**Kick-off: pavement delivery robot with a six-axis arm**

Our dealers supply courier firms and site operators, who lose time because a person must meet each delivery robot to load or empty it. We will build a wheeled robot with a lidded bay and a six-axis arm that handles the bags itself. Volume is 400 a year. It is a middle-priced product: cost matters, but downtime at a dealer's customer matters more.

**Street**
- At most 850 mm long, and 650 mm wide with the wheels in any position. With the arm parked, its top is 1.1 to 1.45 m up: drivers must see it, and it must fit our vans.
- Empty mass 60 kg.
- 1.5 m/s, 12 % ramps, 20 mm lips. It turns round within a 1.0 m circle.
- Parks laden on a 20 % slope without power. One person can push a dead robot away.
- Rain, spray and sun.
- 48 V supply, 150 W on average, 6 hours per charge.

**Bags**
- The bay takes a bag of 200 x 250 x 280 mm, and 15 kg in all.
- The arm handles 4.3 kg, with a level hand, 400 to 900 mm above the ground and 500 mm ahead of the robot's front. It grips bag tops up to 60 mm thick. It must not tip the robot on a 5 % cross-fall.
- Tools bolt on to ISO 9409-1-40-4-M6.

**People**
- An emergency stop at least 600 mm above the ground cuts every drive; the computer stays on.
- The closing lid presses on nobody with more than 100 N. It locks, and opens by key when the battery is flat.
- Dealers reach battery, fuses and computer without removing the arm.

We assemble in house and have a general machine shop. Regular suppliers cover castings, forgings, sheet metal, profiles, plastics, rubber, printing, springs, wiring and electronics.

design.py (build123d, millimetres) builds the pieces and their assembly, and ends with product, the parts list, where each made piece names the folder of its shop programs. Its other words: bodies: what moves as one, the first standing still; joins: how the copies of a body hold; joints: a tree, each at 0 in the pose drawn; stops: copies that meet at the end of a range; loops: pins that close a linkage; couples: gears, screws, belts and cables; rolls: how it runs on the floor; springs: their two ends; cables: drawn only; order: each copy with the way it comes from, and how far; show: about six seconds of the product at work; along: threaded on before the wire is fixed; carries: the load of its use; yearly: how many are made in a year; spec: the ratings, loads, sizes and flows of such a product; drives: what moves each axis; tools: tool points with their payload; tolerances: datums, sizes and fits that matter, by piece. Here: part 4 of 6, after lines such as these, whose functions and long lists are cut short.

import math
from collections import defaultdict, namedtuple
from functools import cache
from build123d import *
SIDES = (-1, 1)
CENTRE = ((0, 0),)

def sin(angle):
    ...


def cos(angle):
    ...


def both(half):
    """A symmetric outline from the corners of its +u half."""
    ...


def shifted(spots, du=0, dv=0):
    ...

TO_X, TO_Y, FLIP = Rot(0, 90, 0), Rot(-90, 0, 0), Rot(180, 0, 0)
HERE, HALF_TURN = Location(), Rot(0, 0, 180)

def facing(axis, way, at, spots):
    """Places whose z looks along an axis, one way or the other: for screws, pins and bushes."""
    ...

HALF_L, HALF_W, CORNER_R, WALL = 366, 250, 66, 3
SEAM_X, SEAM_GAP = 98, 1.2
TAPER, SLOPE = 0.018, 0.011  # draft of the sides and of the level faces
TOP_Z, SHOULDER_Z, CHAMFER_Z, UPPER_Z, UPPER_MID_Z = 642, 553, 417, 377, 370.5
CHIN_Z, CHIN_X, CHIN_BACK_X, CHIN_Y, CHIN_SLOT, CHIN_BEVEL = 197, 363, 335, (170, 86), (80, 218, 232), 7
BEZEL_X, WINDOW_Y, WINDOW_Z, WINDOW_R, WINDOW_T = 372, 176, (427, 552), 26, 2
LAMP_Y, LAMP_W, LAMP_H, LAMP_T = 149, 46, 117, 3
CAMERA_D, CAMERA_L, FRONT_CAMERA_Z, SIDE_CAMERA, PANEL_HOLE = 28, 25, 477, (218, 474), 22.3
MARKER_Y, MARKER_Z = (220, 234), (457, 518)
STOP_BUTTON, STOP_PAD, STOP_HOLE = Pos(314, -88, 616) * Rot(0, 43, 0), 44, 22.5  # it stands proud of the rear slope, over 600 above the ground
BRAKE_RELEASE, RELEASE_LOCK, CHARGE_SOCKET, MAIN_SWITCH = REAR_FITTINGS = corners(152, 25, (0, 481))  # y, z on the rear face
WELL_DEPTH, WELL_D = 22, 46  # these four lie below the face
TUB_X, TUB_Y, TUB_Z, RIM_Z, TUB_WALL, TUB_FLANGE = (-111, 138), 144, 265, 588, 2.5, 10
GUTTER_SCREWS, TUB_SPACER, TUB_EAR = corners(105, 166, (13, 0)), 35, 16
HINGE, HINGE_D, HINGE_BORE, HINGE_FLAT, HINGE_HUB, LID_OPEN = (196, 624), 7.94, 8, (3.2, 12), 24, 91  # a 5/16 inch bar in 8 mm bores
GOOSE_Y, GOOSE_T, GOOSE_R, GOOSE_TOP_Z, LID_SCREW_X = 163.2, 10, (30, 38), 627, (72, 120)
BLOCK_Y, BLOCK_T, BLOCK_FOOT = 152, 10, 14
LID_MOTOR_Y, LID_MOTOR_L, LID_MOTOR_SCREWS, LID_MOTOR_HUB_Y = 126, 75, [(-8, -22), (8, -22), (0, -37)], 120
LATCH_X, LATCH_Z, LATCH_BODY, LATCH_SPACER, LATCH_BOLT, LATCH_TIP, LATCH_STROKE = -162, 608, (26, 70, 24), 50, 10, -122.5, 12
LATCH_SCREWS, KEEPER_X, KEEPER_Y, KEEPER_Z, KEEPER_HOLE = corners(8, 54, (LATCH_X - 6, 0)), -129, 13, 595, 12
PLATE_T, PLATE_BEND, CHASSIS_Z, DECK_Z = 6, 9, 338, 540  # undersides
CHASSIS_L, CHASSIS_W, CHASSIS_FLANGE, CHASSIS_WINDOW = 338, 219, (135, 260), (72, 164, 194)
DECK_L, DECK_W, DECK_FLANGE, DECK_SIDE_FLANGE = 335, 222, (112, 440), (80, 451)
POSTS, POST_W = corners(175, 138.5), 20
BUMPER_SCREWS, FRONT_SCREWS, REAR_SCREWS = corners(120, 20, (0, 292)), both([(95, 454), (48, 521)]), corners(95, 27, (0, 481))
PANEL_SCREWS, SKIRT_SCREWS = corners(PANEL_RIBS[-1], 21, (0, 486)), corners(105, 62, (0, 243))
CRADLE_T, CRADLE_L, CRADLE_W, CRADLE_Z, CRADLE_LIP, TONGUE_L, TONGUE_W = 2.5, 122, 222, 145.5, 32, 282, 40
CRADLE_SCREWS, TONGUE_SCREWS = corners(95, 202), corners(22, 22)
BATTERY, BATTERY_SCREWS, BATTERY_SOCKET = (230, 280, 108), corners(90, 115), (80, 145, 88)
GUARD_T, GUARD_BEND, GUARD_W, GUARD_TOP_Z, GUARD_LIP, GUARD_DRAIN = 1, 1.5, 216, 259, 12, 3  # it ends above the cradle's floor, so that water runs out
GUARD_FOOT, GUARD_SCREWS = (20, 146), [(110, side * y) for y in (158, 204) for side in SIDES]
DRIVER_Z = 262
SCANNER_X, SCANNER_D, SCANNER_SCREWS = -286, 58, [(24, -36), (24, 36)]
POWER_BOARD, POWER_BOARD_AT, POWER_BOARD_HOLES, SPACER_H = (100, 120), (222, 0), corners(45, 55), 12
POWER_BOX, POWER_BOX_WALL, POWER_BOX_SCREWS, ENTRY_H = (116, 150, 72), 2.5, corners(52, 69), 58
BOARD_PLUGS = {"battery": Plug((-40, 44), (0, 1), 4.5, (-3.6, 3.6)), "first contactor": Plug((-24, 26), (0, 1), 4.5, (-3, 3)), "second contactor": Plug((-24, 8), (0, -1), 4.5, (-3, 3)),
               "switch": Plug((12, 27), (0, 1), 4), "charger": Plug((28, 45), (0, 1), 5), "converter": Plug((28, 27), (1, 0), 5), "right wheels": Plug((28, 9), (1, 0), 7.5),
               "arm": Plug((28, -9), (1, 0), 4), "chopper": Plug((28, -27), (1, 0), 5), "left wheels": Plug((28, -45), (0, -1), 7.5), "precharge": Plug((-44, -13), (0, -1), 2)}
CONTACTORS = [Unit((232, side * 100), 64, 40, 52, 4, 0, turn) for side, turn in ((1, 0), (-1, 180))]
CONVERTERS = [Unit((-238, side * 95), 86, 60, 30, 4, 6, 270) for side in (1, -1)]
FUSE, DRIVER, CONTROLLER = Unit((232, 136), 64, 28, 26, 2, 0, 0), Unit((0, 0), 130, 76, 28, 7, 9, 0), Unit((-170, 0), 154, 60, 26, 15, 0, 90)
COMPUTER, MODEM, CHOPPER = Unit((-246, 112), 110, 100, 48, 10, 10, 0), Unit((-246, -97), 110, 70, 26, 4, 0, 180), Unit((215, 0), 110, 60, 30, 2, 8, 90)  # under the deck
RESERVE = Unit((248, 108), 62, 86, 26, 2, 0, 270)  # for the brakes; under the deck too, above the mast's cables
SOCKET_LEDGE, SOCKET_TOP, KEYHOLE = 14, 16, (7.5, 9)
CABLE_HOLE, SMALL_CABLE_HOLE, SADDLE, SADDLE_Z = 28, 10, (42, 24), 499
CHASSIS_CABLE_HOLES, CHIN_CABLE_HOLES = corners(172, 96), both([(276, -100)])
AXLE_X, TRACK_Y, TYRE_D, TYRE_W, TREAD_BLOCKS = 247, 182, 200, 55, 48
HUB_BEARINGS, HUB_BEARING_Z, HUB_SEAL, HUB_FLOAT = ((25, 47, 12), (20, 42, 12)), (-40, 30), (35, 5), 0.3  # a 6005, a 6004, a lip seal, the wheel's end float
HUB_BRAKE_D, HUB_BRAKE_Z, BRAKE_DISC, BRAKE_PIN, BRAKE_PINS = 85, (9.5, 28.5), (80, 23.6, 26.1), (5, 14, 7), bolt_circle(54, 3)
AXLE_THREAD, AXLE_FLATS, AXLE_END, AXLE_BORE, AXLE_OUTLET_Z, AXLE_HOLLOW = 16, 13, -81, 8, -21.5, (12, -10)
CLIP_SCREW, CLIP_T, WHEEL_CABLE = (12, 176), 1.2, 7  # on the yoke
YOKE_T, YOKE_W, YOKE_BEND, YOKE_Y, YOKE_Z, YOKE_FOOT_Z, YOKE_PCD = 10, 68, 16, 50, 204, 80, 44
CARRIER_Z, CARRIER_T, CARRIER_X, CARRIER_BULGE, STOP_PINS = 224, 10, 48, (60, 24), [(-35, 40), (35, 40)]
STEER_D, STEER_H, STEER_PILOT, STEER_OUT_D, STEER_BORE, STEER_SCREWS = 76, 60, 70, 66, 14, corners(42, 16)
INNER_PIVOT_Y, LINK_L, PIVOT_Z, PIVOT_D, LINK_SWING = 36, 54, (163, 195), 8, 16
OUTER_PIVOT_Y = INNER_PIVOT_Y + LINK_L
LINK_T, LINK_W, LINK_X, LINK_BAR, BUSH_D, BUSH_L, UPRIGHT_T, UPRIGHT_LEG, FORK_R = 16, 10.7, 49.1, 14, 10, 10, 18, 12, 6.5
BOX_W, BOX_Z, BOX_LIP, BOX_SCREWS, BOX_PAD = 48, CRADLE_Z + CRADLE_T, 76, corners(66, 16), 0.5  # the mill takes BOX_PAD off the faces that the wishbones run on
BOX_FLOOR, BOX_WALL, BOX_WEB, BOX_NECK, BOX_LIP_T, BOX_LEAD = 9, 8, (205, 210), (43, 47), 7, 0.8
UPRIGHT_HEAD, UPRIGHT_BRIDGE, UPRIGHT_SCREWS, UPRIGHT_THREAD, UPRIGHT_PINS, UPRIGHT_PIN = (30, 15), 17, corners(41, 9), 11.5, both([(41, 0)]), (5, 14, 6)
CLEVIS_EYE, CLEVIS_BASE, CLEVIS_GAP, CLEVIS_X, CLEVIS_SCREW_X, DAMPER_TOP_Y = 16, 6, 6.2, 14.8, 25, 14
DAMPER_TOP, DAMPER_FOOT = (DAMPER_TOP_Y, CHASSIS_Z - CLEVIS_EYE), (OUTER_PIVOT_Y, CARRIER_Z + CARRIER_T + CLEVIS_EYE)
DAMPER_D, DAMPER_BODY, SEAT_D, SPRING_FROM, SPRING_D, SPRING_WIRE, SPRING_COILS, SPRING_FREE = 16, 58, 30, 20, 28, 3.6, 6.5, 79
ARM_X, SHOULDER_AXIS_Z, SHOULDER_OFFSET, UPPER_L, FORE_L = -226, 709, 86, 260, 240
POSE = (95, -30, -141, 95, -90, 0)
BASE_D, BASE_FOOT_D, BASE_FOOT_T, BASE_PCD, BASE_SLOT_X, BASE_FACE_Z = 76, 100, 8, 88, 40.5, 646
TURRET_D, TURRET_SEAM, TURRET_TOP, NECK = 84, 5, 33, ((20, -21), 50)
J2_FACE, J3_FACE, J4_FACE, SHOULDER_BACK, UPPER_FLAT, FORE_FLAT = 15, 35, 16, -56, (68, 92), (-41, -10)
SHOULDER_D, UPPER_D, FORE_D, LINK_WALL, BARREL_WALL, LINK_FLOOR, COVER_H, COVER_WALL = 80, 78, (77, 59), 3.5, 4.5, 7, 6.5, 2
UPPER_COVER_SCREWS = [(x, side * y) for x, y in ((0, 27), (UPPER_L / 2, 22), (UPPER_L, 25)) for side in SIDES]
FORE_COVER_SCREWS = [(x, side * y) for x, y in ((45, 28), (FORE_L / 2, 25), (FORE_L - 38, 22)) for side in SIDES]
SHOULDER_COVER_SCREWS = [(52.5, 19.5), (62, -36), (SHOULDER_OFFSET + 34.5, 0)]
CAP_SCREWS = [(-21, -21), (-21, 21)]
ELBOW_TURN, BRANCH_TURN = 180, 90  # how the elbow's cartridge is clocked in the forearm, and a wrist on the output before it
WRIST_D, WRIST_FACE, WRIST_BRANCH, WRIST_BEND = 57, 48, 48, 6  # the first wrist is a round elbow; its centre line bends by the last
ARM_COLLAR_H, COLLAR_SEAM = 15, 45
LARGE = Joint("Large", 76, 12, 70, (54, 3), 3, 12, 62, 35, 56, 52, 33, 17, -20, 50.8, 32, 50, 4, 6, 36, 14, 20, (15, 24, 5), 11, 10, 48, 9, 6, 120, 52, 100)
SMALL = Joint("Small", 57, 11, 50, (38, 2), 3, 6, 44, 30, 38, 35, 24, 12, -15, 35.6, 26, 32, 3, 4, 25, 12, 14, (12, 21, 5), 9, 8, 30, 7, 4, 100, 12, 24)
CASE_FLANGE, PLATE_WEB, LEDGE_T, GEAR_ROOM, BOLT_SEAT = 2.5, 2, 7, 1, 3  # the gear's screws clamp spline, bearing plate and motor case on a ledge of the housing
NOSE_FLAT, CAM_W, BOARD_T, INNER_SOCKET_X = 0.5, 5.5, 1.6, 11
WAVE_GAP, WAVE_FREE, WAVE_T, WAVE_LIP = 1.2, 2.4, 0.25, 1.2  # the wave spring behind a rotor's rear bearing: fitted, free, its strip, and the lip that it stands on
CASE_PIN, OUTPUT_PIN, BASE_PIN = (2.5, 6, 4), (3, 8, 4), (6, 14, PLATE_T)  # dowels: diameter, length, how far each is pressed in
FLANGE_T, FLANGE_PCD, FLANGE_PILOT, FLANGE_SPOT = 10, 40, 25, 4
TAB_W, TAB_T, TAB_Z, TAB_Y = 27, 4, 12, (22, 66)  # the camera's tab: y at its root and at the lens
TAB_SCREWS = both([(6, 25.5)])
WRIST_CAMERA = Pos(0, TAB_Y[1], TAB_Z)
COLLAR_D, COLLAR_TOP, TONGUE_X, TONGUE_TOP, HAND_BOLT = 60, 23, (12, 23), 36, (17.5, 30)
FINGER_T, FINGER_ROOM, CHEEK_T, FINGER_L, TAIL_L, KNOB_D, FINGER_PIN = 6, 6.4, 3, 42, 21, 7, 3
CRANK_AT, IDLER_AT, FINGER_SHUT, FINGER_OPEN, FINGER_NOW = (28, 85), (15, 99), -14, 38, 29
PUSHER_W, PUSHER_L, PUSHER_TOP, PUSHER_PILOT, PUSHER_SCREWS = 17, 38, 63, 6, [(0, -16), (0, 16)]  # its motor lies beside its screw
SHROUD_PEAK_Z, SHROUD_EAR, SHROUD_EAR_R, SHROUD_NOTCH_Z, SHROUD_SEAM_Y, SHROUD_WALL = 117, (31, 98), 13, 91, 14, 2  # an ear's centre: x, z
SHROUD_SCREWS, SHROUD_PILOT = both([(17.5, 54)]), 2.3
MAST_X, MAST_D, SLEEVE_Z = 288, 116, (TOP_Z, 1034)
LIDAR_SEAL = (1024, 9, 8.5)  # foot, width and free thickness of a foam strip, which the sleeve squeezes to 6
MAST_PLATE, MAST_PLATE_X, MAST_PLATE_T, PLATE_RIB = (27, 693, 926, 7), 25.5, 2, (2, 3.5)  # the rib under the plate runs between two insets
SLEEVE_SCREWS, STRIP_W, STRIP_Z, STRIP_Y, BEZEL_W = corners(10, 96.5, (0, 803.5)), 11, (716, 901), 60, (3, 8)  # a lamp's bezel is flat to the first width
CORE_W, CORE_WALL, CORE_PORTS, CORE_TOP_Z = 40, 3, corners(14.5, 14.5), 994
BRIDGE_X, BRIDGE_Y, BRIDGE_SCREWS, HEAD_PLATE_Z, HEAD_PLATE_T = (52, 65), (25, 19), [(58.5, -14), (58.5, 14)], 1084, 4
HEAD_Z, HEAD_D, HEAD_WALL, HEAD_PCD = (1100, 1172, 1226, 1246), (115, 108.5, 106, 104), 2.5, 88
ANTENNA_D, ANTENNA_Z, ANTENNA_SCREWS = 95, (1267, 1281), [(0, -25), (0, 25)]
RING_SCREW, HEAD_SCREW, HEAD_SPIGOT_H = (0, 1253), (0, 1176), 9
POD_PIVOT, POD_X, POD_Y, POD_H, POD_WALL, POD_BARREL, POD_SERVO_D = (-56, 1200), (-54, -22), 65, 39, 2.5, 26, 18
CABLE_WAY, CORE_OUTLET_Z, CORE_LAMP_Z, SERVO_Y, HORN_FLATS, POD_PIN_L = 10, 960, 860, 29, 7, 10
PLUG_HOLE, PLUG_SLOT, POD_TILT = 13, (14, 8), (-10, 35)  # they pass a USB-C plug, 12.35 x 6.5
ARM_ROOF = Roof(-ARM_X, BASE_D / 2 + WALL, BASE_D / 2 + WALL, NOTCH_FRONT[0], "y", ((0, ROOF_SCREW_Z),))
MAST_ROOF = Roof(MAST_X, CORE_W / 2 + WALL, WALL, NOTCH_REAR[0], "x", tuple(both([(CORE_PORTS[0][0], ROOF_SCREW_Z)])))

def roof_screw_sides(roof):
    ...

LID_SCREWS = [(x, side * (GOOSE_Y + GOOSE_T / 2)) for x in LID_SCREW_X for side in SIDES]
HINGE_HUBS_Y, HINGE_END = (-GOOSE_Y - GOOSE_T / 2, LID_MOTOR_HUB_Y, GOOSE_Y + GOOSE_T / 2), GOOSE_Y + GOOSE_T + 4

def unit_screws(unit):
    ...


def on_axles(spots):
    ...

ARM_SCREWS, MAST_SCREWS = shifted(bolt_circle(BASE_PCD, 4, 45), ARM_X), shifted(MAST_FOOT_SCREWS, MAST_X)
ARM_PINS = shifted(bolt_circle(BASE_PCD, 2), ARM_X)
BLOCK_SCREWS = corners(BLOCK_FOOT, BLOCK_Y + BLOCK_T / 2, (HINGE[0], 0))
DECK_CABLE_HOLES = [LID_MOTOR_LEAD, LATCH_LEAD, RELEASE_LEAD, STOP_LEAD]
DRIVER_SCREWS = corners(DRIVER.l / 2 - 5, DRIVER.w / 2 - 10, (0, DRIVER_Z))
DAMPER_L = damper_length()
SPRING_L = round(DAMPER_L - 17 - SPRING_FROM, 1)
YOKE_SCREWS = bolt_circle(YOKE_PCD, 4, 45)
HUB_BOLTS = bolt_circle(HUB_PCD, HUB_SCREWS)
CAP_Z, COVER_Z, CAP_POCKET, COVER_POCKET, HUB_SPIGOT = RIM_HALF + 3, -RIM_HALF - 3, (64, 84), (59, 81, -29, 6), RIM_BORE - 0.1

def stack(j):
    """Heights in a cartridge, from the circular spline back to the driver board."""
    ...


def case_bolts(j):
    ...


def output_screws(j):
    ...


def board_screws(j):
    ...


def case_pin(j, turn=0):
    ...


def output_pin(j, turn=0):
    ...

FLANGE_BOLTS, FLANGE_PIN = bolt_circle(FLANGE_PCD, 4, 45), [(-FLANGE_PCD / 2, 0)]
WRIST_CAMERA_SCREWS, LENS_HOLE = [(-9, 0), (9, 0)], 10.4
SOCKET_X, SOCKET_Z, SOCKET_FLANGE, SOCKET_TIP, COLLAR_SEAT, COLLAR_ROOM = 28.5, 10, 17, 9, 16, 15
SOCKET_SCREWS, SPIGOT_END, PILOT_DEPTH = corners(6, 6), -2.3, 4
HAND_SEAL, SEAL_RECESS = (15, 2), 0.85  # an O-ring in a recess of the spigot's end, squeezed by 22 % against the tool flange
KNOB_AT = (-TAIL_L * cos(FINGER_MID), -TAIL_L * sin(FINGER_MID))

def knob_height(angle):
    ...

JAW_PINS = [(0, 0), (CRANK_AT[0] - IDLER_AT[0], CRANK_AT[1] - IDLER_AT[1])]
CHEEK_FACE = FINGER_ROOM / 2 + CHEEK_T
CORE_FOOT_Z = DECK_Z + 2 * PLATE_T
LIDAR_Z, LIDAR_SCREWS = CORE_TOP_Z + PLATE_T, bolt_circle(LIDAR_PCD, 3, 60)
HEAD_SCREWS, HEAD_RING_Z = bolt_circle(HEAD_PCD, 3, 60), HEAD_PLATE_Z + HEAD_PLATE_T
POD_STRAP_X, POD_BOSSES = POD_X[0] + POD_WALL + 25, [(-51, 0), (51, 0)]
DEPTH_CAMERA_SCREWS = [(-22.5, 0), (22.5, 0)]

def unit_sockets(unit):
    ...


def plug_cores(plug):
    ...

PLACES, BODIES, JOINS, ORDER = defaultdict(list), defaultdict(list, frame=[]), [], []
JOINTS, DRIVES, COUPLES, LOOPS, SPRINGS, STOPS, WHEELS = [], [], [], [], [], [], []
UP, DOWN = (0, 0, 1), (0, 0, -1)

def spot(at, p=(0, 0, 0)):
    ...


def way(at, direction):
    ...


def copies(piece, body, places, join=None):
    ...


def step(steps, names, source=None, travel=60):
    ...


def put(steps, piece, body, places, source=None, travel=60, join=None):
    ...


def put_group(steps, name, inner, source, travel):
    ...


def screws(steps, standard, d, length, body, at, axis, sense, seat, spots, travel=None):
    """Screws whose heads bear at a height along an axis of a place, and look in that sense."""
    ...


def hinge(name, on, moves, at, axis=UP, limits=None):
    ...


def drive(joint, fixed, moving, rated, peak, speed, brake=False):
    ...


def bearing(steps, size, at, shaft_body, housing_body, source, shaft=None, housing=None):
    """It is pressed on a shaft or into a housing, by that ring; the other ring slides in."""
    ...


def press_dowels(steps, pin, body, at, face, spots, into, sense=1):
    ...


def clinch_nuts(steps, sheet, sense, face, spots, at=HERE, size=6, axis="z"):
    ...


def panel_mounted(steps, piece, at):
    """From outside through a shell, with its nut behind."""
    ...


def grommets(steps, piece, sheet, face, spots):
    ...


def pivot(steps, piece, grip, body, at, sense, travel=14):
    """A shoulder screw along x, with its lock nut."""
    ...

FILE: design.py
PIVOT_GRIP, EYE_GRIP = (round(2 * half + 0.4) for half in (LINK_X + LINK_W, CLEVIS_X))


def hub_wheel(corner, at):
    fixed, wheel, out, inward = f"{corner} yoke", f"{corner} wheel", way(at, UP), way(at, DOWN)
    steps, rim_steps, cover_steps, cap_steps = [], [], [], []
    axle = put(steps, "Axle", fixed, at)
    put(steps, "Key", fixed, at, way(at, (1, 0, 0)), 15)
    stator = put(steps, "Hub stator", fixed, at, out, 70, (axle, "press"))
    step(steps, copies("Hub brake", fixed, at, (axle, "glue")) + copies("Hub brake disc", wheel, at), out)
    # Both bearings are sealed, to keep their grease off the brake, and have C3 clearance for their tight seats; the outer rings are also set in retaining compound, which holds them when the hub is hot.
    cover = put(cover_steps, "Hub cover", wheel, at)
    bearing(cover_steps, "6005", at * Pos(0, 0, HUB_BEARING_Z[0]), fixed, wheel, out, housing=cover)
    put_group(steps, f"{corner} cover", cover_steps, inward, 70)
    put(steps, "Hub seal", wheel, at * Pos(0, 0, HUB_BEARING_Z[0] - 1 - HUB_SEAL[1]), inward, 50, (cover, "press"))
    rim = put(rim_steps, "Rim", wheel, at)
    magnets = put(rim_steps, "Hub rotor", wheel, at, out, 60, (rim, "glue"))
    tyre = put(rim_steps, "Tyre", wheel, at, inward, 70, (rim, "glue"))
    put_group(steps, f"{corner} rim", rim_steps, out, 90)
    screws(steps, "ISO7380", 3, 8, wheel, at, "z", -1, COVER_Z, HUB_BOLTS)
    cap = put(cap_steps, "Hub cap", wheel, at)
    bearing(cap_steps, "6004", at * Pos(0, 0, HUB_BEARING_Z[1]), fixed, wheel, inward, housing=cap)
    press_dowels(cap_steps, BRAKE_PIN, wheel, at, HUB_BEARING_Z[1], BRAKE_PINS, cap, -1)
    put_group(steps, f"{corner} cap", cap_steps, out, 40)
    screws(steps, "ISO7380", 3, 8, wheel, at, "z", 1, CAP_Z + 3, HUB_BOLTS)
    hinge(wheel, fixed, wheel, at)
    drive(wheel, stator, magnets, 5, 12, 960, True)
    WHEELS.append([wheel, tyre])
    return steps


def hang_damper(corner, axle, end):
    body, rod, steps, (y, z) = f"{corner} damper", f"{corner} damper rod", [], DAMPER_TOP
    at = axle * Plane((0, y, z), (1, 0, 0), (0, DAMPER_FOOT[0] - y, DAMPER_FOOT[1] - z)).location
    put(ORDER, "Clevis", "frame", axle * Pos(0, y, CHASSIS_Z) * FLIP, DOWN, 120)
    screws(ORDER, "ISO7380", 6, 12, "frame", axle, "z", -1, CHASSIS_Z - CLEVIS_BASE, both([(CLEVIS_SCREW_X, y)]))
    pair = copies("Damper body", body, at) + copies("Damper rod", rod, at)
    step(steps, pair)
    spring = put(steps, "Spring", "frame", at * Pos(0, 0, SPRING_FROM), way(at, DOWN), 110)
    put(steps, "Spring seat", body, at, way(at, DOWN), 40)
    put_group(ORDER, body, steps, way(at, UP), 60)
    pivot(ORDER, "Eye bolt", EYE_GRIP, "frame", Pos(spot(at)), end)
    hinge(body, "frame", body, at, (1, 0, 0))
    JOINTS.append({"name": rod, "type": "slide", "on": body, "moves": rod, "at": spot(at), "axis": way(at, UP)})
    LOOPS.append({"between": [rod, f"{corner} carrier"], "at": spot(at, (0, 0, DAMPER_L)), "axis": way(at, (1, 0, 0))})
    SPRINGS.append({"copy": spring, "from": [body, spot(at, (0, 0, SPRING_FROM))], "to": [rod, spot(at, (0, 0, SPRING_FROM + SPRING_L))]})
    STOPS.extend({"joint": f"{corner} suspension", "at": side * LINK_SWING, "between": pair} for side in SIDES)

def wheel_corner(corner, axle, end):
    carrier, yoke, steps, at = f"{corner} carrier", f"{corner} yoke", [], axle * Pos(0, TRACK_Y, 0)
    out, inward, top = way(axle, (0, 1, 0)), way(axle, (0, -1, 0)), CARRIER_Z + CARRIER_T
    plate = put(steps, "Carrier plate", carrier, at)
    put(steps, "Stop pin", carrier, [at * Pos(x, y, top - 24) for x, y in STOP_PINS], DOWN, 30, (plate, "press"))
    upright_at, upright_steps = axle * Pos(0, OUTER_PIVOT_Y, 0), []
    press_dowels(upright_steps, UPRIGHT_PIN, carrier, upright_at, CARRIER_Z, UPRIGHT_PINS, put(upright_steps, "Upright", carrier, upright_at))
    put_group(steps, f"{corner} upright", upright_steps, DOWN, 30)
    screws(steps, "ISO4762", 5, 20, carrier, upright_at, "z", 1, top, UPRIGHT_SCREWS)
    put(steps, "Clevis", carrier, axle * Pos(0, OUTER_PIVOT_Y, top), UP, 30)
    screws(steps, "ISO7380", 6, 25, carrier, axle, "z", 1, top + CLEVIS_BASE, both([(CLEVIS_SCREW_X, OUTER_PIVOT_Y)]))
    motor = copies("Steering drive", carrier, at) + copies("Steering output", yoke, at)
    step(steps, motor, UP)
    screws(steps, "ISO4762", 5, 16, carrier, at, "z", 1, top + 6, STEER_SCREWS)
    put(steps, "Yoke", yoke, at, DOWN, 80)
    screws(steps, "ISO10642", 6, 20, yoke, at, "z", -1, YOKE_Z, YOKE_SCREWS)
    hub = at * Pos(0, 0, TYRE_D / 2) * TO_Y
    put_group(steps, f"{corner} wheel", hub_wheel(corner, hub), out, 140)
    put(steps, "Axle washer", yoke, hub * Pos(0, 0, -YOKE_Y - YOKE_T) * FLIP, inward, 25)
    put(steps, "Axle nut", yoke, hub * Pos(0, 0, -YOKE_Y - YOKE_T - 3) * FLIP, inward, 25)  # tightened to 60 N m
    put(steps, "Axle cable seal", yoke, hub * Pos(0, 0, AXLE_END) * FLIP, inward, 15, (f"Axle-{len(PLACES['Axle'])}", "press"))
    put(steps, "Cable clip", yoke, at * Pos(CLIP_SCREW[0], -YOKE_Y - YOKE_T, CLIP_SCREW[1]) * Rot(90, 0, 0), inward, 15)
    screws(steps, "ISO7380", 4, 10, yoke, at, "y", -1, -YOKE_Y - YOKE_T - 2 * CLIP_T, [CLIP_SCREW])
    for level, z in zip(("lower", "upper"), PIVOT_Z):
        link, link_steps, inner = f"{corner} {level} link", [], axle * Pos(0, INNER_PIVOT_Y, z)
        wishbone = put(link_steps, "Wishbone", link, inner)
        for side in SIDES:
            put(link_steps, "Bush", link, [inner * p for p in facing("x", -side, side * LINK_X, [(0, 0), (LINK_L, 0)])], way(axle, (-side, 0, 0)), 15, (wishbone, "press"))
        put_group(steps, link, link_steps, inward, 40)
        pivot(steps, "Pivot bolt", PIVOT_GRIP, carrier, Pos(spot(inner, (0, LINK_L, 0))), end)
    put_group(ORDER, f"{corner} corner", steps, out, 220)
    for z in PIVOT_Z:
        pivot(ORDER, "Pivot bolt", PIVOT_GRIP, "frame", Pos(spot(axle, (0, INNER_PIVOT_Y, z))), end)
    pivot(ORDER, "Eye bolt", EYE_GRIP, carrier, Pos(spot(axle, (0, *DAMPER_FOOT))), end, 150)
    hinge(f"{corner} suspension", "frame", f"{corner} lower link", axle * Pos(0, INNER_PIVOT_Y, PIVOT_Z[0]), (1, 0, 0), (-LINK_SWING, LINK_SWING))
    hinge(f"{corner} upper link", "frame", f"{corner} upper link", axle * Pos(0, INNER_PIVOT_Y, PIVOT_Z[1]), (1, 0, 0))
    hinge(carrier, f"{corner} lower link", carrier, axle * Pos(0, OUTER_PIVOT_Y, PIVOT_Z[0]), (1, 0, 0))
    LOOPS.append({"between": [f"{corner} upper link", carrier], "at": spot(axle, (0, OUTER_PIVOT_Y, PIVOT_Z[1])), "axis": way(axle, (1, 0, 0))})
    hinge(f"{corner} steering", carrier, yoke, at * Pos(0, 0, top), UP, (-90, 90))
    drive(f"{corner} steering", *motor, 15, 40, 60)


CORNERS = {f"{name} {hand}": (end, Pos(end * AXLE_X, 0, 0) * turn) for name, end in (("front", -1), ("rear", 1)) for hand, turn in (("left", HALF_TURN), ("right", HERE))}
CHASSIS_TOP, DECK_TOP = CHASSIS_Z + PLATE_T, DECK_Z + PLATE_T


def mount_unit(steps, piece, unit, z, sense=1):
    """On a plate, or under it."""
    put(steps, piece, "frame", facing("z", sense, z, [unit.centre])[0] * Rot(0, 0, unit.turn), (0, 0, sense), 80)
    screws(steps, "ISO4762", 4, 8, "frame", HERE, "z", sense, z + 3 * sense, unit_screws(unit))


def running_gear():
    chassis = put(ORDER, "Chassis plate", "frame", HERE)
    grommets(ORDER, "Grommet", chassis, CHASSIS_TOP, CHASSIS_CABLE_HOLES)
    grommets(ORDER, "Small grommet", chassis, CHASSIS_TOP, CHIN_CABLE_HOLES)
    for corner, (end, axle) in CORNERS.items():
        hang_damper(corner, axle, end)
    put(ORDER, "Axle box", "frame", [Pos(end * AXLE_X, 0, 0) for end in SIDES], DOWN, 200)
    screws(ORDER, "ISO4762", 5, 12, "frame", HERE, "z", -1, CHASSIS_Z - BOX_LIP_T, on_axles(BOX_SCREWS))
    for corner, (end, axle) in CORNERS.items():
        wheel_corner(corner, axle, end)
    steps = []
    cradle = put(steps, "Battery cradle", "frame", HERE)
    clinch_nuts(steps, cradle, -1, CHASSIS_Z - CRADLE_T, CRADLE_SCREWS)
    for turn in (HERE, HALF_TURN):
        clinch_nuts(steps, cradle, 1, CRADLE_W, DRIVER_SCREWS, turn, 4, "y")
        put(steps, "Wheel driver", "frame", turn * Pos(0, CRADLE_W - CRADLE_T, DRIVER_Z) * TO_Y * FLIP, way(turn, (0, -1, 0)), 40)
        screws(steps, "ISO4762", 4, 10, "frame", turn, "y", -1, CRADLE_W - CRADLE_T - 3, DRIVER_SCREWS, 120)
    for number, turn in enumerate((HERE, HALF_TURN), 1):
        guard_steps = []
        clinch_nuts(guard_steps, put(guard_steps, "Splash guard", "frame", turn), 1, BOX_Z + GUARD_T, GUARD_SCREWS, turn, 4)
        put_group(steps, f"splash guard {number}", guard_steps, way(turn, (1, 0, 0)), 40)
        screws(steps, "ISO7380", 4, 10, "frame", turn, "z", -1, CRADLE_Z, GUARD_SCREWS)
    put_group(ORDER, "cradle", steps, DOWN, 350)
    screws(ORDER, "ISO7380", 6, 16, "frame", HERE, "z", 1, CHASSIS_TOP, CRADLE_SCREWS)
    screws(ORDER, "ISO7380", 6, 12, "frame", HERE, "z", -1, CRADLE_Z, on_axles(TONGUE_SCREWS))


def lower_body():
    for piece, turn in (("Front bumper", HALF_TURN), ("Rear bumper", HERE)):
        steps = []
        shell = put(steps, piece, "frame", turn)
        window = put(steps, "Chin window", "frame", turn * Pos(CHIN_X - WALL, 0, 0), way(turn, (-1, 0, 0)), 30, (shell, "glue"))
        put(steps, "Chin sensor", "frame", turn * Pos(CHIN_X - WALL, 0, 0), way(turn, (-1, 0, 0)), 30, (window, "glue"))
        put_group(ORDER, piece.lower(), steps, way(turn, (1, 0, 0)), 280)
        screws(ORDER, "TAPPING", 3.9, 19, "frame", turn, "x", -1, CHASSIS_L - PLATE_T, BUMPER_SCREWS)
    for turn in (HERE, HALF_TURN):
        put(ORDER, "Skirt", "frame", turn, way(turn, (0, 1, 0)), 120)
        screws(ORDER, "TAPPING", 3.9, 19, "frame", turn, "y", -1, CRADLE_W - CRADLE_T, SKIRT_SCREWS, 120)
    put(ORDER, "Battery", "frame", Pos(0, 0, BOX_Z), UP, 250)
    screws(ORDER, "ISO7380", 6, 12, "frame", HERE, "z", -1, CRADLE_Z, BATTERY_SCREWS)
    put(ORDER, "Scanner", "frame", Pos(SCANNER_X, 0, CHASSIS_TOP), UP)
    screws(ORDER, "ISO4762", 4, 8, "frame", Pos(SCANNER_X, 0, 0), "z", 1, CHASSIS_TOP + 3, SCANNER_SCREWS)
    for piece, units in (("Contactor", CONTACTORS), ("Main fuse", [FUSE]), ("Converter", CONVERTERS), ("Motion controller", [CONTROLLER])):
        for unit in units:
            mount_unit(ORDER, piece, unit, CHASSIS_TOP)
    box = Pos(*POWER_BOARD_AT, CHASSIS_TOP)
    board = box * Pos(0, 0, POWER_BOX_WALL + SPACER_H)
    put(ORDER, "Power box", "frame", box, UP)
    put(ORDER, "Spacer", "frame", [box * Pos(*p, POWER_BOX_WALL) for p in POWER_BOARD_HOLES], UP, 90)
    put(ORDER, "Power board", "frame", board, UP, 80)
    screws(ORDER, "ISO7380", 3, 8, "frame", board, "z", 1, BOARD_T, POWER_BOARD_HOLES, 80)
    put(ORDER, "Power box lid", "frame", box, UP, 20)
    screws(ORDER, "ISO7380", 3, 8, "frame", box, "z", 1, POWER_BOX[2] + POWER_BOX_WALL, POWER_BOX_SCREWS)
    put(ORDER, "Post", "frame", [Pos(*p, CHASSIS_TOP) for p in POSTS], UP)
    screws(ORDER, "ISO4762", 8, 20, "frame", HERE, "z", -1, CHASSIS_Z, POSTS)
    for number, (x, y) in list(enumerate(POSTS, 1))[2:]:
        side = math.copysign(1, y)
        put(ORDER, "Cable saddle", "frame", Plane((x, y + side * POST_W / 2, SADDLE_Z), UP, (0, side, 0)).location, (0, side, 0), 15, (f"Post-{number}", "glue"))


MARKER_TURN = 47.4


def marker_lamps(steps, shell, turn):
    for flip in (HERE, Pos(0, 0, sum(MARKER_Z)) * FLIP):
        at = turn * flip
        lens = put(steps, "Marker lens", "frame", at, way(turn, (-1, 0, 0)), 30, (shell, "glue"))
        centre = Pos(HALF_L - CORNER_R, HALF_W - CORNER_R - (HALF_L - CORNER_R - SEAM_X) * TAPER, sum(MARKER_Z) / 2)
        bar = at * centre * Rot(0, 0, MARKER_TURN) * Pos(CORNER_R - WALL + 0.27, 0, 0) * TO_X
        put(steps, "Marker LED", "frame", bar, way(bar, DOWN), 20, (lens, "glue"))


LID_AXIS = Pos(HINGE[0], 0, HINGE[1])


def upper_frame():
    steps = []
    deck = put(steps, "Deck plate", "frame", HERE)
    clinch_nuts(steps, deck, -1, DECK_Z, ARM_SCREWS + MAST_SCREWS)
    press_dowels(steps, BASE_PIN, "frame", HERE, DECK_TOP, ARM_PINS, deck)
    grommets(steps, "Small grommet", deck, DECK_TOP, DECK_CABLE_HOLES)
    for piece, unit in (("Brake chopper", CHOPPER), ("Brake reserve", RESERVE), ("Computer", COMPUTER), ("Modem", MODEM)):
        mount_unit(steps, piece, unit, DECK_Z, -1)
    for side in SIDES:
        block_at = LID_AXIS * Pos(0, side * (BLOCK_Y + BLOCK_T / 2), 0)
        support = put(steps, "Hinge block", "frame", block_at, UP, 30)
        put(steps, "Bush", "frame", block_at * facing("y", side, side * BLOCK_T / 2, CENTRE)[0], (0, side, 0), 15, (support, "press"))
    screws(steps, "ISO4762", 5, 16, "frame", HERE, "z", -1, DECK_Z, BLOCK_SCREWS)
    put_group(ORDER, "deck", steps, UP, 120)
    screws(ORDER, "ISO4762", 8, 20, "frame", HERE, "z", 1, DECK_TOP, POSTS)
    latch_at = Pos(0, 0, LATCH_Z)
    put(ORDER, "Latch spacer", "frame", [Pos(*p, DECK_TOP) for p in LATCH_SCREWS], UP, 20)
    put(ORDER, "Gutter", "frame", HERE, UP, 100)
    put(ORDER, "Tub spacer", "frame", [Pos(*p, DECK_TOP + WALL) for p in GUTTER_SCREWS], UP, 45)
    latch = copies("Latch", "frame", latch_at) + copies("Latch bolt", "latch", latch_at)
    step(ORDER, latch, (-1, 0, 0), 40)
    screws(ORDER, "ISO4762", 4, 8, "frame", HERE, "z", 1, DECK_TOP + LATCH_SPACER + 3, LATCH_SCREWS)
    JOINTS.append({"name": "latch", "type": "slide", "on": "frame", "moves": "latch", "at": [LATCH_X, 0, LATCH_Z], "axis": [-1, 0, 0], "range": [0, LATCH_STROKE]})
    drive("latch", *latch, 5, 8, 100)


def upper_body():
    """It goes on last, and comes off for service with arm and mast in place."""
    steps, front, back, gutter = [], (-1, 0, 0), (1, 0, 0), "Gutter-1"
    shell = put(steps, "Front shell", "frame", HALF_TURN)
    put(steps, "Front window", "frame", HALF_TURN * Pos(BEZEL_X, 0, 0), front, 20, (shell, "glue"))
    for side in SIDES:
        lens = put(steps, "Headlamp lens", "frame", HALF_TURN * Pos(BEZEL_X, side * LAMP_Y, 0), front, 20, (shell, "glue"))
        put(steps, "Headlamp LED", "frame", HALF_TURN * Pos(BEZEL_X, side * LAMP_Y, sum(WINDOW_Z) / 2) * TO_X, back, 20, (lens, "glue"))
        x, z = SIDE_CAMERA
        panel_mounted(steps, "Camera", Pos(-x, side * (HALF_W - (x - SEAM_X) * TAPER), z) * Rot(0, 0, side * math.degrees(TAPER)) * Rot(-90 * side, 0, 0))
    panel_mounted(steps, "Camera", HALF_TURN * Pos(BEZEL_X, 0, FRONT_CAMERA_Z) * TO_X)
    marker_lamps(steps, shell, HALF_TURN)
    put_group(ORDER, "front shell", steps, front, 300)
    screws(ORDER, "TAPPING", 3.9, 19, "frame", HALF_TURN, "x", -1, DECK_L - PLATE_T, FRONT_SCREWS)
    for turn in (HERE, HALF_TURN):
        put(ORDER, "Side panel", "frame", turn, way(turn, (0, 1, 0)), 120)
        screws(ORDER, "TAPPING", 3.9, 19, "frame", turn, "y", -1, DECK_W - PLATE_T, PANEL_SCREWS)
    tub = put(ORDER, "Tub", "frame", HERE, UP, 400)
    put(ORDER, "Security screw M4x10", "frame", facing("z", 1, RIM_Z, GUTTER_SCREWS), UP, 18)
    put(ORDER, "Lid gasket", "frame", Pos(0, 0, RIM_Z), UP, 60, (tub, "glue"))

    motor = copies("Lid motor", "frame", LID_AXIS) + copies("Lid motor output", "lid", LID_AXIS)
    step(ORDER, motor, back, 80)
    screws(ORDER, "ISO10642", 4, 16, "frame", LID_AXIS, "y", 1, BLOCK_Y + BLOCK_T, LID_MOTOR_SCREWS)
    steps = []
    lid = put(steps, "Lid", "lid", HERE)
    put(steps, "Lid panel", "lid", Pos(0, 0, TOP_Z), UP, 20, (lid, "glue"))
    put(steps, "Sensing edge", "lid", HERE, (0.6, 0, -0.8), 20, (lid, "glue"))
    put(steps, "Gooseneck", "lid", [LID_AXIS * Pos(0, y, 0) for y in HINGE_HUBS_Y[::2]], DOWN, 70)
    screws(steps, "TAPPING", 3.9, 19, "lid", HERE, "z", -1, GOOSE_TOP_Z - 10, LID_SCREWS)
    put_group(ORDER, "lid", steps, UP, 90)
    ORDER[-1]["aside"] = {"Latch bolt-1": [-LATCH_STROKE, 0, 0]}
    put(ORDER, "Hinge shaft", "lid", LID_AXIS * TO_Y, (0, -1, 0), 380)
    screws(ORDER, "ISO4026", 5, 8, "lid", LID_AXIS, "x", 1, HINGE_FLAT[0] + 8, [(y, 0) for y in HINGE_HUBS_Y])
    hinge("lid", "frame", "lid", LID_AXIS, (0, 1, 0), (0, LID_OPEN))
    JOINTS[-1]["after"] = {"latch": LATCH_STROKE}
    STOPS.append({"joint": "lid", "at": 0, "between": [lid, gutter]})
    drive("lid", *motor, 4, 6, 30)

    steps = []
    shell = put(steps, "Rear shell", "frame", HERE)
    marker_lamps(steps, shell, HERE)
    panel_mounted(steps, "Stop button", STOP_BUTTON)
    for piece, where in zip(("Brake release", "Release lock", "Charging socket", "Main switch"), REAR_FITTINGS):
        panel_mounted(steps, piece, Pos(HALF_L - WELL_DEPTH, *where) * TO_X)
    put_group(ORDER, "rear shell", steps, back, 300)
    screws(ORDER, "ISO4762", 4, 8, "frame", HERE, "x", 1, DECK_L + WALL, REAR_SCREWS)


MAST = Pos(MAST_X, 0, 0)
POD = MAST * Pos(POD_PIVOT[0], 0, POD_PIVOT[1])


def sensor_head():
    steps, top_steps, pod_steps, camera_steps, front = [], [], [], [], (-1, 0, 0)
    put(steps, "Head bridge", "frame", MAST)
    put(steps, "Head plate", "frame", MAST, UP, 20)
    screws(steps, "ISO7380", 5, 12, "frame", MAST, "z", 1, HEAD_RING_Z, BRIDGE_SCREWS)
    ring = put(steps, "Head ring", "frame", MAST, UP, 20)
    screws(steps, "ISO10642", 3, 8, "frame", MAST, "z", -1, HEAD_PLATE_Z, HEAD_SCREWS)
    lower = put(steps, "Head cone", "frame", MAST, UP, 20, (ring, "glue"))
    top = put(top_steps, "Head top", "frame", MAST, join=(lower, "glue"))
    put(top_steps, "Antenna ring", "frame", MAST, UP, 20)
    put(top_steps, "Antenna", "frame", MAST, UP, 40)
    screws(top_steps, "ISO7380", 3, 8, "frame", MAST, "x", -1, -ANTENNA_D / 2, [RING_SCREW])
    screws(top_steps, "ISO4762", 4, 8, "frame", MAST, "z", -1, HEAD_Z[3] - HEAD_WALL, ANTENNA_SCREWS)
    put(top_steps, "Antenna hood", "frame", MAST, (1, 0, 0), 30, (top, "glue"))
    bracket = put(top_steps, "Pod bracket", "frame", MAST, front, 30, (top, "glue"))
    servo = copies("Tilt servo", "frame", POD, (bracket, "glue")) + copies("Tilt servo output", "pod", POD)
    step(top_steps, servo, (0, 1, 0), 70)
    put(camera_steps, "Depth camera", "pod", POD)
    put(camera_steps, "Camera strap", "pod", POD, (1, 0, 0), 10)
    screws(camera_steps, "ISO7380", 3, 6, "pod", POD, "x", 1, POD_STRAP_X + 1.5, DEPTH_CAMERA_SCREWS)
    put(pod_steps, "Camera pod", "pod", POD)
    put_group(pod_steps, "depth camera", camera_steps, (1, 0, 0), 70)
    screws(pod_steps, "TAPPING", 2.9, 9.5, "pod", POD, "x", 1, POD_STRAP_X + 1.5, POD_BOSSES)
    put_group(top_steps, "pod", pod_steps, front, 40)
    screws(top_steps, "ISO7380", 5, 12, "pod", POD, "y", 1, POD_Y, CENTRE)
    put(top_steps, "Pod pivot screw", "frame", POD * facing("y", -1, -POD_Y - 0.2, CENTRE)[0], (0, -1, 0), 25)  # forms its own thread in the nylon
    put_group(steps, "head top", top_steps, UP, 30)
    screws(steps, "TAPPING", 2.9, 9.5, "frame", MAST, "x", -1, 0.5 - HEAD_D[1] / 2, [HEAD_SCREW])  # clocks the camera to the front
    hinge("camera tilt", "frame", "pod", POD, (0, -1, 0), POD_TILT)
    drive("camera tilt", *servo, 0.3, 0.8, 90)
    return steps


def roof_plate(steps, piece, roof, turn, source, travel):
    put(steps, piece, "frame", turn, source, travel)
    for side in roof_screw_sides(roof):
        screws(steps, "ISO7380", 3, 8, "frame", turn * Pos(roof.x, 0, 0), roof.screws_across, side, side * (roof.half - 0.52), roof.screws)


def mast():
    """Built on the bench from the head down, and bolted on as one."""
    steps = []
    core = put(steps, "Mast core", "frame", MAST)
    for side in SIDES:
        put(steps, "Small grommet", "frame", MAST * facing("y", side, side * CORE_W / 2, [(0, CORE_LAMP_Z)])[0], (0, side, 0), 10, (core, "press"))
    put(steps, "Speaker", "frame", MAST * HALF_TURN * Pos(CORE_W / 2, 0, CORE_TOP_Z - 11), (-1, 0, 0), 20, (core, "glue"))
    put(steps, "Lidar plate", "frame", MAST, UP, 20)
    screws(steps, "ISO10642", 5, 16, "frame", MAST, "z", 1, LIDAR_Z, CORE_PORTS)
    lidar = put(steps, "Lidar", "frame", MAST, UP, 20)
    put(steps, "Lidar seal", "frame", MAST * Pos(0, 0, LIDAR_SEAL[0]), UP, 70, (lidar, "glue"))
    screws(steps, "ISO4762", 4, 12, "frame", MAST, "z", -1, CORE_TOP_Z, LIDAR_SCREWS)
    put_group(steps, "head", sensor_head(), UP, 100)
    screws(steps, "ISO7380", 5, 16, "frame", MAST, "z", -1, CORE_TOP_Z, BRIDGE_SCREWS)
    sleeve = put(steps, "Mast sleeve", "frame", MAST, DOWN, 490)
    put(steps, "Mast grille", "frame", MAST, (-1, 0, 0), 20, (sleeve, "glue"))
    for number, at in enumerate((MAST, MAST * HALF_TURN), 1):
        put(steps, "Mast pocket", "frame", at, way(at, (1, 0, 0)), 50)
        put(steps, "Mast plate", "frame", at, way(at, (1, 0, 0)), 50)
        screws(steps, "ISO7380", 4, 12, "frame", at, "x", 1, MAST_PLATE_X + MAST_PLATE_T, SLEEVE_SCREWS, 50)
        put(steps, "Lamp bezel", "frame", at, way(at, (0, 1, 0)), 20, (sleeve, "glue"))
        lamp_steps = []
        lens = put(lamp_steps, "Mast lens", "frame", at, join=(sleeve, "glue"))
        put(lamp_steps, "Mast LED", "frame", at * Pos(0, STRIP_Y - 0.5 - LAMP_T, sum(STRIP_Z) / 2) * TO_Y, way(at, (0, -1, 0)), 10, (lens, "glue"))
        put_group(steps, f"mast lamp {number}", lamp_steps, way(at, (0, 1, 0)), 20)
    roof_plate(steps, "Mast roof plate", MAST_ROOF, HERE, DOWN, 110)
    put(steps, "Mast foot", "frame", MAST, DOWN, 20)
    screws(steps, "ISO10642", 5, 16, "frame", MAST, "z", -1, DECK_TOP, CORE_PORTS)
    put_group(ORDER, "mast", steps, UP, 120)
    screws(ORDER, "ISO4762", 6, 16, "frame", HERE, "z", 1, CORE_FOOT_Z, MAST_SCREWS, 130)


# Frames of the arm as it stands.
BASE = Pos(ARM_X, 0, BASE_FACE_Z)
SHOULDER = Pos(ARM_X, 0, SHOULDER_AXIS_Z) * Rot(0, 0, POSE[0])
UPPER = SHOULDER * Plane((SHOULDER_OFFSET, 0, 0), (0, 0, 1), (0, 1, 0)).location * Rot(0, 0, POSE[1])
FORE = UPPER * Pos(UPPER_L, 0, 0) * Rot(0, 0, POSE[2])
BRANCH = Pos(0, 0, SMALL.ring + WRIST_BRANCH) * Plane((0, 0, 0), (0, 0, 1), (1, 0, 0)).location
WRIST_1 = FORE * Pos(FORE_L, 0, J4_FACE) * Rot(0, 0, POSE[3]) * BRANCH
WRIST_2 = WRIST_1 * Pos(0, 0, WRIST_FACE) * Rot(0, 0, POSE[4]) * BRANCH
HAND = WRIST_2 * Pos(0, 0, WRIST_FACE + SMALL.ring + FLANGE_T) * Rot(0, 0, POSE[5])

# Each axis: cartridge, its place, the body that holds it, the body on its output, that body's frame at the output, range, speed.
ArmAxis = namedtuple("ArmAxis", "j at holder output clocked limits speed")
ARM_AXES = {
    "base": ArmAxis(LARGE, BASE, "frame", "shoulder", BASE * Rot(0, 0, POSE[0]), (-178, 178), 120),
    "shoulder": ArmAxis(LARGE, SHOULDER * Pos(SHOULDER_OFFSET, J2_FACE, 0) * TO_Y, "shoulder", "upper arm", UPPER * Pos(0, 0, J2_FACE), (-178 - POSE[1], 135 - POSE[1]), 90),
    "elbow": ArmAxis(LARGE, FORE * Pos(0, 0, J3_FACE) * Rot(0, 0, ELBOW_TURN), "forearm", "upper arm", UPPER * Pos(UPPER_L, 0, J3_FACE), (-160 - POSE[2], 145 - POSE[2]), 120),
    "wrist pitch": ArmAxis(SMALL, FORE * Pos(FORE_L, 0, J4_FACE), "forearm", "first wrist", FORE * Pos(FORE_L, 0, J4_FACE) * Rot(0, 0, POSE[3]), (-178 - POSE[3], 178 - POSE[3]), 180),
    "wrist yaw": ArmAxis(SMALL, WRIST_1 * Pos(0, 0, WRIST_FACE), "first wrist", "second wrist", WRIST_1 * Pos(0, 0, WRIST_FACE) * Rot(0, 0, POSE[4]), (-178 - POSE[4], 178 - POSE[4]), 180),
    "tool roll": ArmAxis(SMALL, WRIST_2 * Pos(0, 0, WRIST_FACE), "second wrist", "hand", WRIST_2 * Pos(0, 0, WRIST_FACE) * Rot(0, 0, POSE[5]), (-360, 360), 180),
}
GRIP_STROKE = [round(knob_height(angle) - knob_height(FINGER_NOW), 2) for angle in (FINGER_SHUT, FINGER_OPEN)]

def cartridge(steps, name, housing):
    """Builds one joint aside, and screws it into its housing."""
    a = ARM_AXES[name]
    j, at, s, rotor, inner, rotor_steps, gear_steps = a.j, a.at, stack(a.j), f"{name} rotor", [], [], []
    out, back, size, piece = way(at, UP), way(at, DOWN), "6802" if j is LARGE else "6801", lambda what: f"{j.name} {what}"
    on = lambda z: at * Pos(0, 0, z)
    case = put(inner, piece("motor case"), a.holder, at)
    stator = put(inner, piece("stator"), a.holder, on(s.motor_end), out, 50, (case, "glue"))
    shaft = put(rotor_steps, piece("rotor shaft"), rotor, at)
    put(rotor_steps, piece("tube bush"), rotor, on(s.shaft_end), back, 15, (shaft, "press"))
    magnets = put(rotor_steps, piece("rotor"), rotor, on(s.motor_end + 1), out, 40, (shaft, "glue"))
    front_ring = bearing(rotor_steps, size, on(s.plate), rotor, a.holder, out, shaft=shaft)
    bearing(rotor_steps, size, on(s.wall - 5), rotor, a.holder, back, shaft=shaft)
    plate = put(rotor_steps, piece("bearing plate"), a.holder, at, out, 30, (case, "press"))
    JOINS.append([front_ring, plate, "glue"])  # set against its shoulder in retaining compound, it takes the wave generator's thrust both ways
    generator = put(rotor_steps, piece("wave generator"), rotor, on(j.rear), out, 20, (shaft, "press"))  # under a ram, with the shaft's rear end on the anvil
    put(rotor_steps, piece("tube seal"), rotor, on(j.rear + CAM_W), out, 10, (generator, "press"))
    put(inner, piece("wave spring"), a.holder, on(s.wall_end + WAVE_LIP), out, 60)
    put_group(inner, rotor, rotor_steps, out, 70)
    brake_at = on(s.wall_end) * FLIP  # its hub is pressed on with the shaft's nose on the anvil
    step(inner, copies(piece("brake"), a.holder, brake_at, (case, "glue")) + copies(piece("brake disc"), rotor, brake_at) + copies(piece("brake hub"), rotor, brake_at, (shaft, "press")), back, 25)
    reducer, flexspline = gears = copies(piece("reducer"), a.holder, at) + copies(piece("flexspline"), a.output, a.clocked)
    step(gear_steps, gears)
    press_dowels(gear_steps, OUTPUT_PIN, a.output, a.clocked, j.ring, output_pin(j), flexspline)
    put_group(inner, f"{name} gear", gear_steps, out, 40)  # the cup slides over the wave generator
    tube = put(inner, piece("cable tube"), a.output, at, out, 90, (flexspline, "glue"))
    put(inner, piece("motor encoder ring"), rotor, on(s.shaft_end + 0.4), back, 15, (shaft, "glue"))
    put(inner, piece("output encoder ring"), a.output, on(s.board + 0.8), back, 15, (tube, "glue"))
    put(inner, piece("joint driver"), a.holder, on(s.board), back, 15)
    screws(inner, "ISO4762", 2, 5, a.holder, at, "z", -1, s.board - BOARD_T, board_screws(j))
    press_dowels(steps, CASE_PIN, a.holder, at, s.ledge, case_pin(j), housing)
    put_group(steps, f"{name} cartridge", inner, out, 90)
    screws(steps, "ISO4762", j.bolt, j.bolt_l, a.holder, at, "z", 1, BOLT_SEAT, case_bolts(j), j.bolt_l + 20)
    put(steps, piece("joint ring"), a.holder, at, out, 20, (reducer, "glue"))
    parent, child = (a.output, a.holder) if name == "elbow" else (a.holder, a.output)
    hinge(name, parent, child, at, UP, a.limits)
    hinge(rotor, a.holder, rotor, at)
    COUPLES.append({"follows": rotor, "drive": name, "ratio": j.ratio if name == "elbow" else -j.ratio, "between": [generator, flexspline], "unit": True})
    drive(name, stator, magnets, j.rated, j.peak, a.speed, True)
    return case


def screw_to_output(name):
    a = ARM_AXES[name]
    screws(ORDER, "ISO4762", a.j.out_screw, a.j.out_l, a.output, a.clocked, "z", 1, a.j.ring + LINK_FLOOR, output_screws(a.j))


def screw_cover(piece, body, at, spots, seat=COVER_WALL):
    # The arm's covers, like the hubs' caps and covers, are bedded in a removable sealant that is not drawn
    put(ORDER, piece, body, at, way(at, UP), 30)
    screws(ORDER, "ISO4762", 2.5, 8, body, at, "z", 1, seat, spots)


def arm():
    out, back = way(UPPER, UP), way(UPPER, DOWN)
    base = put(ORDER, "Arm base", "frame", BASE, UP, 120)
    screws(ORDER, "ISO4762", 6, 20, "frame", HERE, "z", 1, DECK_TOP + BASE_FOOT_T, ARM_SCREWS)
    roof_plate(ORDER, "Arm roof plate", ARM_ROOF, HALF_TURN, UP, 400)
    cartridge(ORDER, "base", base)
    put(ORDER, "Arm collar", "frame", [Pos(ARM_X, 0, TOP_Z) * Rot(0, 0, COLLAR_SEAM + 90 * side) for side in SIDES], UP, 30, ("Large joint ring-1", "glue"))
    shoulder = put(ORDER, "Shoulder", "shoulder", SHOULDER, UP, 30)
    screw_to_output("base")
    screw_cover("Turret cap", "shoulder", SHOULDER, CAP_SCREWS, TURRET_SEAM + COVER_WALL)
    cartridge(ORDER, "shoulder", shoulder)
    screw_cover("Shoulder cover", "shoulder", SHOULDER * Pos(0, SHOULDER_BACK, 0) * Rot(90, 0, 0), SHOULDER_COVER_SCREWS)
    put(ORDER, "Upper arm", "upper arm", UPPER, out, 30)
    screw_to_output("shoulder")
    steps = []
    forearm = put(steps, "Forearm", "forearm", FORE)
    cartridge(steps, "elbow", forearm)
    cartridge(steps, "wrist pitch", forearm)
    put_group(ORDER, "forearm", steps, back, 100)
    screw_to_output("elbow")
    screw_cover("Upper arm cover", "upper arm", UPPER * Pos(0, 0, UPPER_FLAT[1]), UPPER_COVER_SCREWS)
    screw_cover("Forearm cover", "forearm", FORE * Pos(0, 0, FORE_FLAT[0]) * FLIP, FORE_COVER_SCREWS)
    for body, at, before, held in (("first wrist", WRIST_1, "wrist pitch", "wrist yaw"), ("second wrist", WRIST_2, "wrist yaw", "tool roll")):
        wrist = put(ORDER, body.capitalize(), body, at, way(at, (1, 0, 0)), 30)
        screw_to_output(before)
        case = cartridge(ORDER, held, wrist)
        put(ORDER, f"{body.capitalize()} cover", body, at, way(at, (1, 0, 0)), 50, (case, "snap"))


def hand():
    out, steps, camera_steps, near, far = way(HAND, UP), [], [], way(HAND, (0, 1, 0)), way(HAND, (0, -1, 0))
    flange = put(ORDER, "Tool flange", "hand", HAND, out, 20)
    screws(ORDER, "ISO4762", 3, 10, "hand", HAND, "z", 1, -5.5, output_screws(SMALL))
    put(ORDER, "Dowel 6x14", "hand", HAND * Pos(*FLANGE_PIN[0], -7), out, 20, (flange, "press"))
    put(ORDER, "Hand seal", "hand", HAND * Pos(0, 0, (SPIGOT_END + SEAL_RECESS - 3) / 2), out, 15)
    put(camera_steps, "Camera bracket", "hand", HAND)
    put(camera_steps, "Wrist camera", "hand", HAND * WRIST_CAMERA, way(HAND, DOWN), 25)
    screws(camera_steps, "ISO4762", 2.5, 8, "hand", HAND * WRIST_CAMERA, "z", 1, TAB_T, WRIST_CAMERA_SCREWS)
    put(steps, "Hand collar", "hand", HAND)
    put_group(steps, "wrist camera", camera_steps, out, 40)
    screws(steps, "ISO4762", 2.5, 8, "hand", HAND, "z", 1, TAB_Z + TAB_T, TAB_SCREWS)
    put(steps, "Hand plug", "hand", HAND * Pos(SOCKET_X, 0, SOCKET_Z) * TO_X, way(HAND, (1, 0, 0)), 15)
    screws(steps, "ISO4762", 2, 5, "hand", HAND, "x", 1, SOCKET_X + 2, shifted(SOCKET_SCREWS, 0, SOCKET_Z))
    actuator = copies("Grip actuator", "hand", HAND) + copies("Grip rod", "crosshead", HAND)
    step(steps, actuator, out, 25)
    screws(steps, "ISO4762", 3, 12, "hand", HAND, "z", -1, COLLAR_SEAT, PUSHER_SCREWS, 35)
    put(steps, "Crosshead", "crosshead", HAND * Pos(0, 0, knob_height(FINGER_NOW)), out, 15)
    cheek = put(steps, "Cheek", "hand", HAND * HALF_TURN * Pos(0, FINGER_ROOM / 2, 0), far, 20)
    fingers = {side: HAND * turn for side, turn in (("outer", HERE), ("inner", HALF_TURN))}
    pivots = lambda at: [at * Pos(x, 0, z) * Rot(0, FINGER_NOW, 0) for x, z in (CRANK_AT, IDLER_AT)]
    for side, at in fingers.items():
        for piece, body, place in zip(("Finger crank", "Finger link"), ("crank", "link"), pivots(at)):
            put(steps, piece, f"{side} {body}", place, near, 20)
    put(steps, "Cheek spacer", "hand", [HAND * p for p in facing("y", 1, -FINGER_ROOM / 2, SHROUD_SCREWS)], near, 20)
    second_cheek = put(steps, "Cheek", "hand", HAND * Pos(0, FINGER_ROOM / 2, 0), near, 20)
    screws(steps, "ISO4762", 3, 16, "hand", HAND, "y", 1, CHEEK_FACE, both([HAND_BOLT]))
    put(steps, "Nut M3", "hand", [HAND * p for p in facing("y", -1, -CHEEK_FACE, both([HAND_BOLT]))], far, 10)
    put(steps, "Dowel 3x12", "hand", [HAND * p for p in facing("y", 1, -6, both([CRANK_AT, IDLER_AT]))], near, 20, (cheek, "press"))
    JOINS.extend([pin, second_cheek, "press"] for pin in steps[-1]["put"])
    for side, at in fingers.items():
        (crank, link), jaw_at = pivots(at), at * Pos(IDLER_AT[0] + FINGER_L * sin(FINGER_NOW), 0, IDLER_AT[1] + FINGER_L * cos(FINGER_NOW))
        jaw = put(steps, "Jaw", f"{side} jaw", jaw_at, out, 40)
        put(steps, "Dowel 3x16", f"{side} jaw", [jaw_at * p for p in facing("y", 1, -8, JAW_PINS)], near, 20, (jaw, "press"))
        put(steps, "Jaw pad", f"{side} jaw", jaw_at, way(at, (-1, 0, 0)), 10, (jaw, "glue"))
        hinge(f"{side} crank", "hand", f"{side} crank", crank, (0, 1, 0))
        hinge(f"{side} link", "hand", f"{side} link", link, (0, 1, 0))
        hinge(f"{side} jaw", f"{side} crank", f"{side} jaw", crank * Pos(0, 0, FINGER_L), (0, 1, 0))
        LOOPS.append({"between": [f"{side} link", f"{side} jaw"], "at": spot(jaw_at), "axis": near})
        LOOPS.append({"between": ["crosshead", f"{side} crank"], "at": spot(crank, (KNOB_AT[0], 0, KNOB_AT[1])), "axis": near, "type": "slot", "along": way(at, (1, 0, 0))})
    ORDER.extend([{"group": "gripper", "steps": steps}, {"put": ["@gripper"], "path": [way(HAND, (0, 0, 7.5)), way(HAND, (65, -65, 0))]}])
    screws(ORDER, "ISO4762", 6, 25, "hand", HAND, "z", 1, COLLAR_SEAT, FLANGE_BOLTS)
    put(ORDER, "Front shroud", "hand", HAND, far, 50)
    ORDER.append({"put": copies("Back shroud", "hand", HAND), "path": [way(HAND, (0, 15, 0)), way(HAND, (0, 0, 10)), way(HAND, (90, 0, 0))]})
    screws(ORDER, "TAPPING", 2.9, 22, "hand", HAND, "y", 1, CHEEK_FACE + SHROUD_WALL, SHROUD_SCREWS, 40)
    put(ORDER, "Grip plug", "hand", HAND, way(HAND, (1, 0, 0)), 20)
    JOINTS.append({"name": "grip", "type": "slide", "on": "hand", "moves": "crosshead", "at": spot(HAND, (0, 0, PUSHER_TOP)), "axis": out, "range": GRIP_STROKE})
    drive("grip", *actuator, 220, 300, 8)


for stage in (running_gear, lower_body, upper_frame, mast, arm, hand, upper_body):
    stage()


# ---------------------------------------------------------------- cables
# Battery rail, 48 V 30 A, on single cores of 4 mm2: battery, main fuse, power board. The charging socket joins it by a 10 A fuse.
# Drive rail, 48 V 30 A: from the board through two contactors in series. Each channel of the stop button breaks one coil, and the motion controller reads
#   both mirror contacts before a start. It closes the first, lets the rail charge through the board's relay and 22 ohm PTC (2.5 A at most), then closes the second.
#   A third contact of the stop button breaks the relay's coil, so the button isolates the rail even if one contactor has welded.
#   Left and right wheel driver, 20 A fuse and 2 x 2.5 mm2 each; CAN from the motion controller. Each feeds two hub motors (12 A peak) and two steering actuators
#   (5 A peak, own driver and encoder, 0.75 mm2 behind a 7.5 A fuse). A hub's cable holds three phases of 1 mm2, Hall sensors and encoder, and the brake
#   (0.4 A to lift it, then 0.2 A at half voltage).
#   To push the robot, the key of the brake release is held turned: it feeds the four brakes from the board's 5 A fuse, ahead of the main switch, through diodes in the
#   wheel drivers. The feed passes the brakes' reserve, which takes over when the battery is flat; its minus core runs in the main switch's cable.
#   Arm, 10 A fuse, two ETFE cores of 1 mm2: from joint driver to joint driver, each with its motor, brake and two encoders; the controller limits the arm to 400 W.
#   Beside them runs a data cable, with CAN from the motion controller and the wrist camera's Ethernet pair from the modem. The last driver gives the hand 24 V 1.5 A.
#   Brake chopper, 10 A fuse: it holds the rail under 58 V, also with the contactors open. Its outlet feeds the second converter, and this the motion controller's
#   bridges for lid motor, latch and tilt servo, each with its encoder or switch. So the stop button cuts every drive.
#   The lid's sensing edge joins the lid motor's cable; a touch, or a broken lead, makes the motion controller reverse the lid.
# Logic rail, 12 V 10 A: board, 5 A fuse, main switch, first converter; from there motion controller, computer and modem.
#   Motion controller: two chains of lamps, two chin sensors, both contactors' coils.
#   Computer: scanner, lidar, three cameras, depth camera, speaker. Modem: antenna.
# Leads that pass a joint's tube or a steering axis are threaded with their crimped contacts, which then click into the keyed housing of their plug.
CABLES, BEND = [], 3.3


def run(d, corners_of_run, body="frame", at=HERE):
    """Stations along straight legs, with their corners rounded."""
    points = [Vector(p) for p in corners_of_run]
    ways = [(b - a).normalized() for a, b in zip(points, points[1:])]
    stations = [(points[0], ways[0])]
    for corner, before, after in zip(points[1:], ways, ways[1:]):
        angle, r, inward = before.get_angle(after), BEND * d, (after - before * before.dot(after)).normalized()
        start, count = corner - before * r * math.tan(math.radians(angle / 2)), math.ceil(angle / 30.1)
        for turn in (angle * k / count for k in range(count + 1)):
            stations.append((start + before * r * sin(turn) + inward * r * (1 - cos(turn)), before * cos(turn) + inward * sin(turn)))
    stations.append((points[-1], ways[-1]))
    kept = [s for s, following in zip(stations, stations[1:]) if (following[0] - s[0]).length > 0.3] + stations[-1:]
    return [[body, spot(at, p), way(at, direction)] for p, direction in kept]


def cable(d, *runs, finish="black rubber"):
    CABLES.append({"d": d, "finish": finish, "through": [station for part in runs for station in part]})


def wire(d, *points, finish="black rubber"):
    cable(d, run(d, points), finish=finish)


def level(z, *spots):
    return [(x, y, z) for x, y, *_ in spots]


def sockets(piece, unit, copy=0):
    return [spot(PLACES[piece][copy], (*place, SOCKET_TOP)) for place in unit_sockets(unit)]


def arch(d, start, z, via, end, **finish):
    """Out of one socket, along a level, and into another."""
    wire(d, start, *level(z, start, *via, end), end, **finish)


def from_board(name, rest, z=None, core=0, finish="orange rubber"):
    """Up from a plug of the power board and out through the wall of its box; then, if need be, up to a level."""
    plug, box = BOARD_PLUGS[name], PLACES["Power box"][0]
    start = plug_cores(plug)[core]
    out = [way * (size / 2 + BEND * plug.d + 1) if way else at for way, size, at in zip(plug.way, POWER_BOX, start)]
    lead = [spot(PLACES["Power board"][0], (*start, BOARD_T)), spot(box, (*start, ENTRY_H)), spot(box, (*out, ENTRY_H))]
    wire(plug.d, *lead, *(level(z, lead[-1]) if z else []), *rest, finish=finish)


def driver_lead(side, k, y):
    """Into a wheel driver's socket, from along the cradle's side."""
    x, across_unit = unit_sockets(DRIVER)[k]
    z = DRIVER_Z + across_unit
    return [(math.copysign(CRADLE_L + 30, x), side * y, z), (x, side * y, z), (x, side * (CRADLE_W - CRADLE_T - SOCKET_TOP), z)]


CORRIDOR_X, CORRIDOR_Y, ENTRY_Z, POWER = -145, 168, CHASSIS_TOP + ENTRY_H, {"finish": "orange rubber"}
controller, computer, modem = sockets("Motion controller", CONTROLLER), sockets("Computer", COMPUTER), sockets("Modem", MODEM)
converter, drive_converter = (sockets("Converter", unit, k) for k, unit in enumerate(CONVERTERS))
contactors = [sorted(sockets("Contactor", unit, k)) for k, unit in enumerate(CONTACTORS)]


def corridor(side, front_y=110, rear_x=215):
    """Past the tub and through the saddle on a post, from the front bay to the rear."""
    return [(CORRIDOR_X, side * front_y), (CORRIDOR_X, side * CORRIDOR_Y), (rear_x, side * CORRIDOR_Y)]


def plug_z(a):
    return stack(a.j).board - BOARD_T - a.j.socket_h / 2
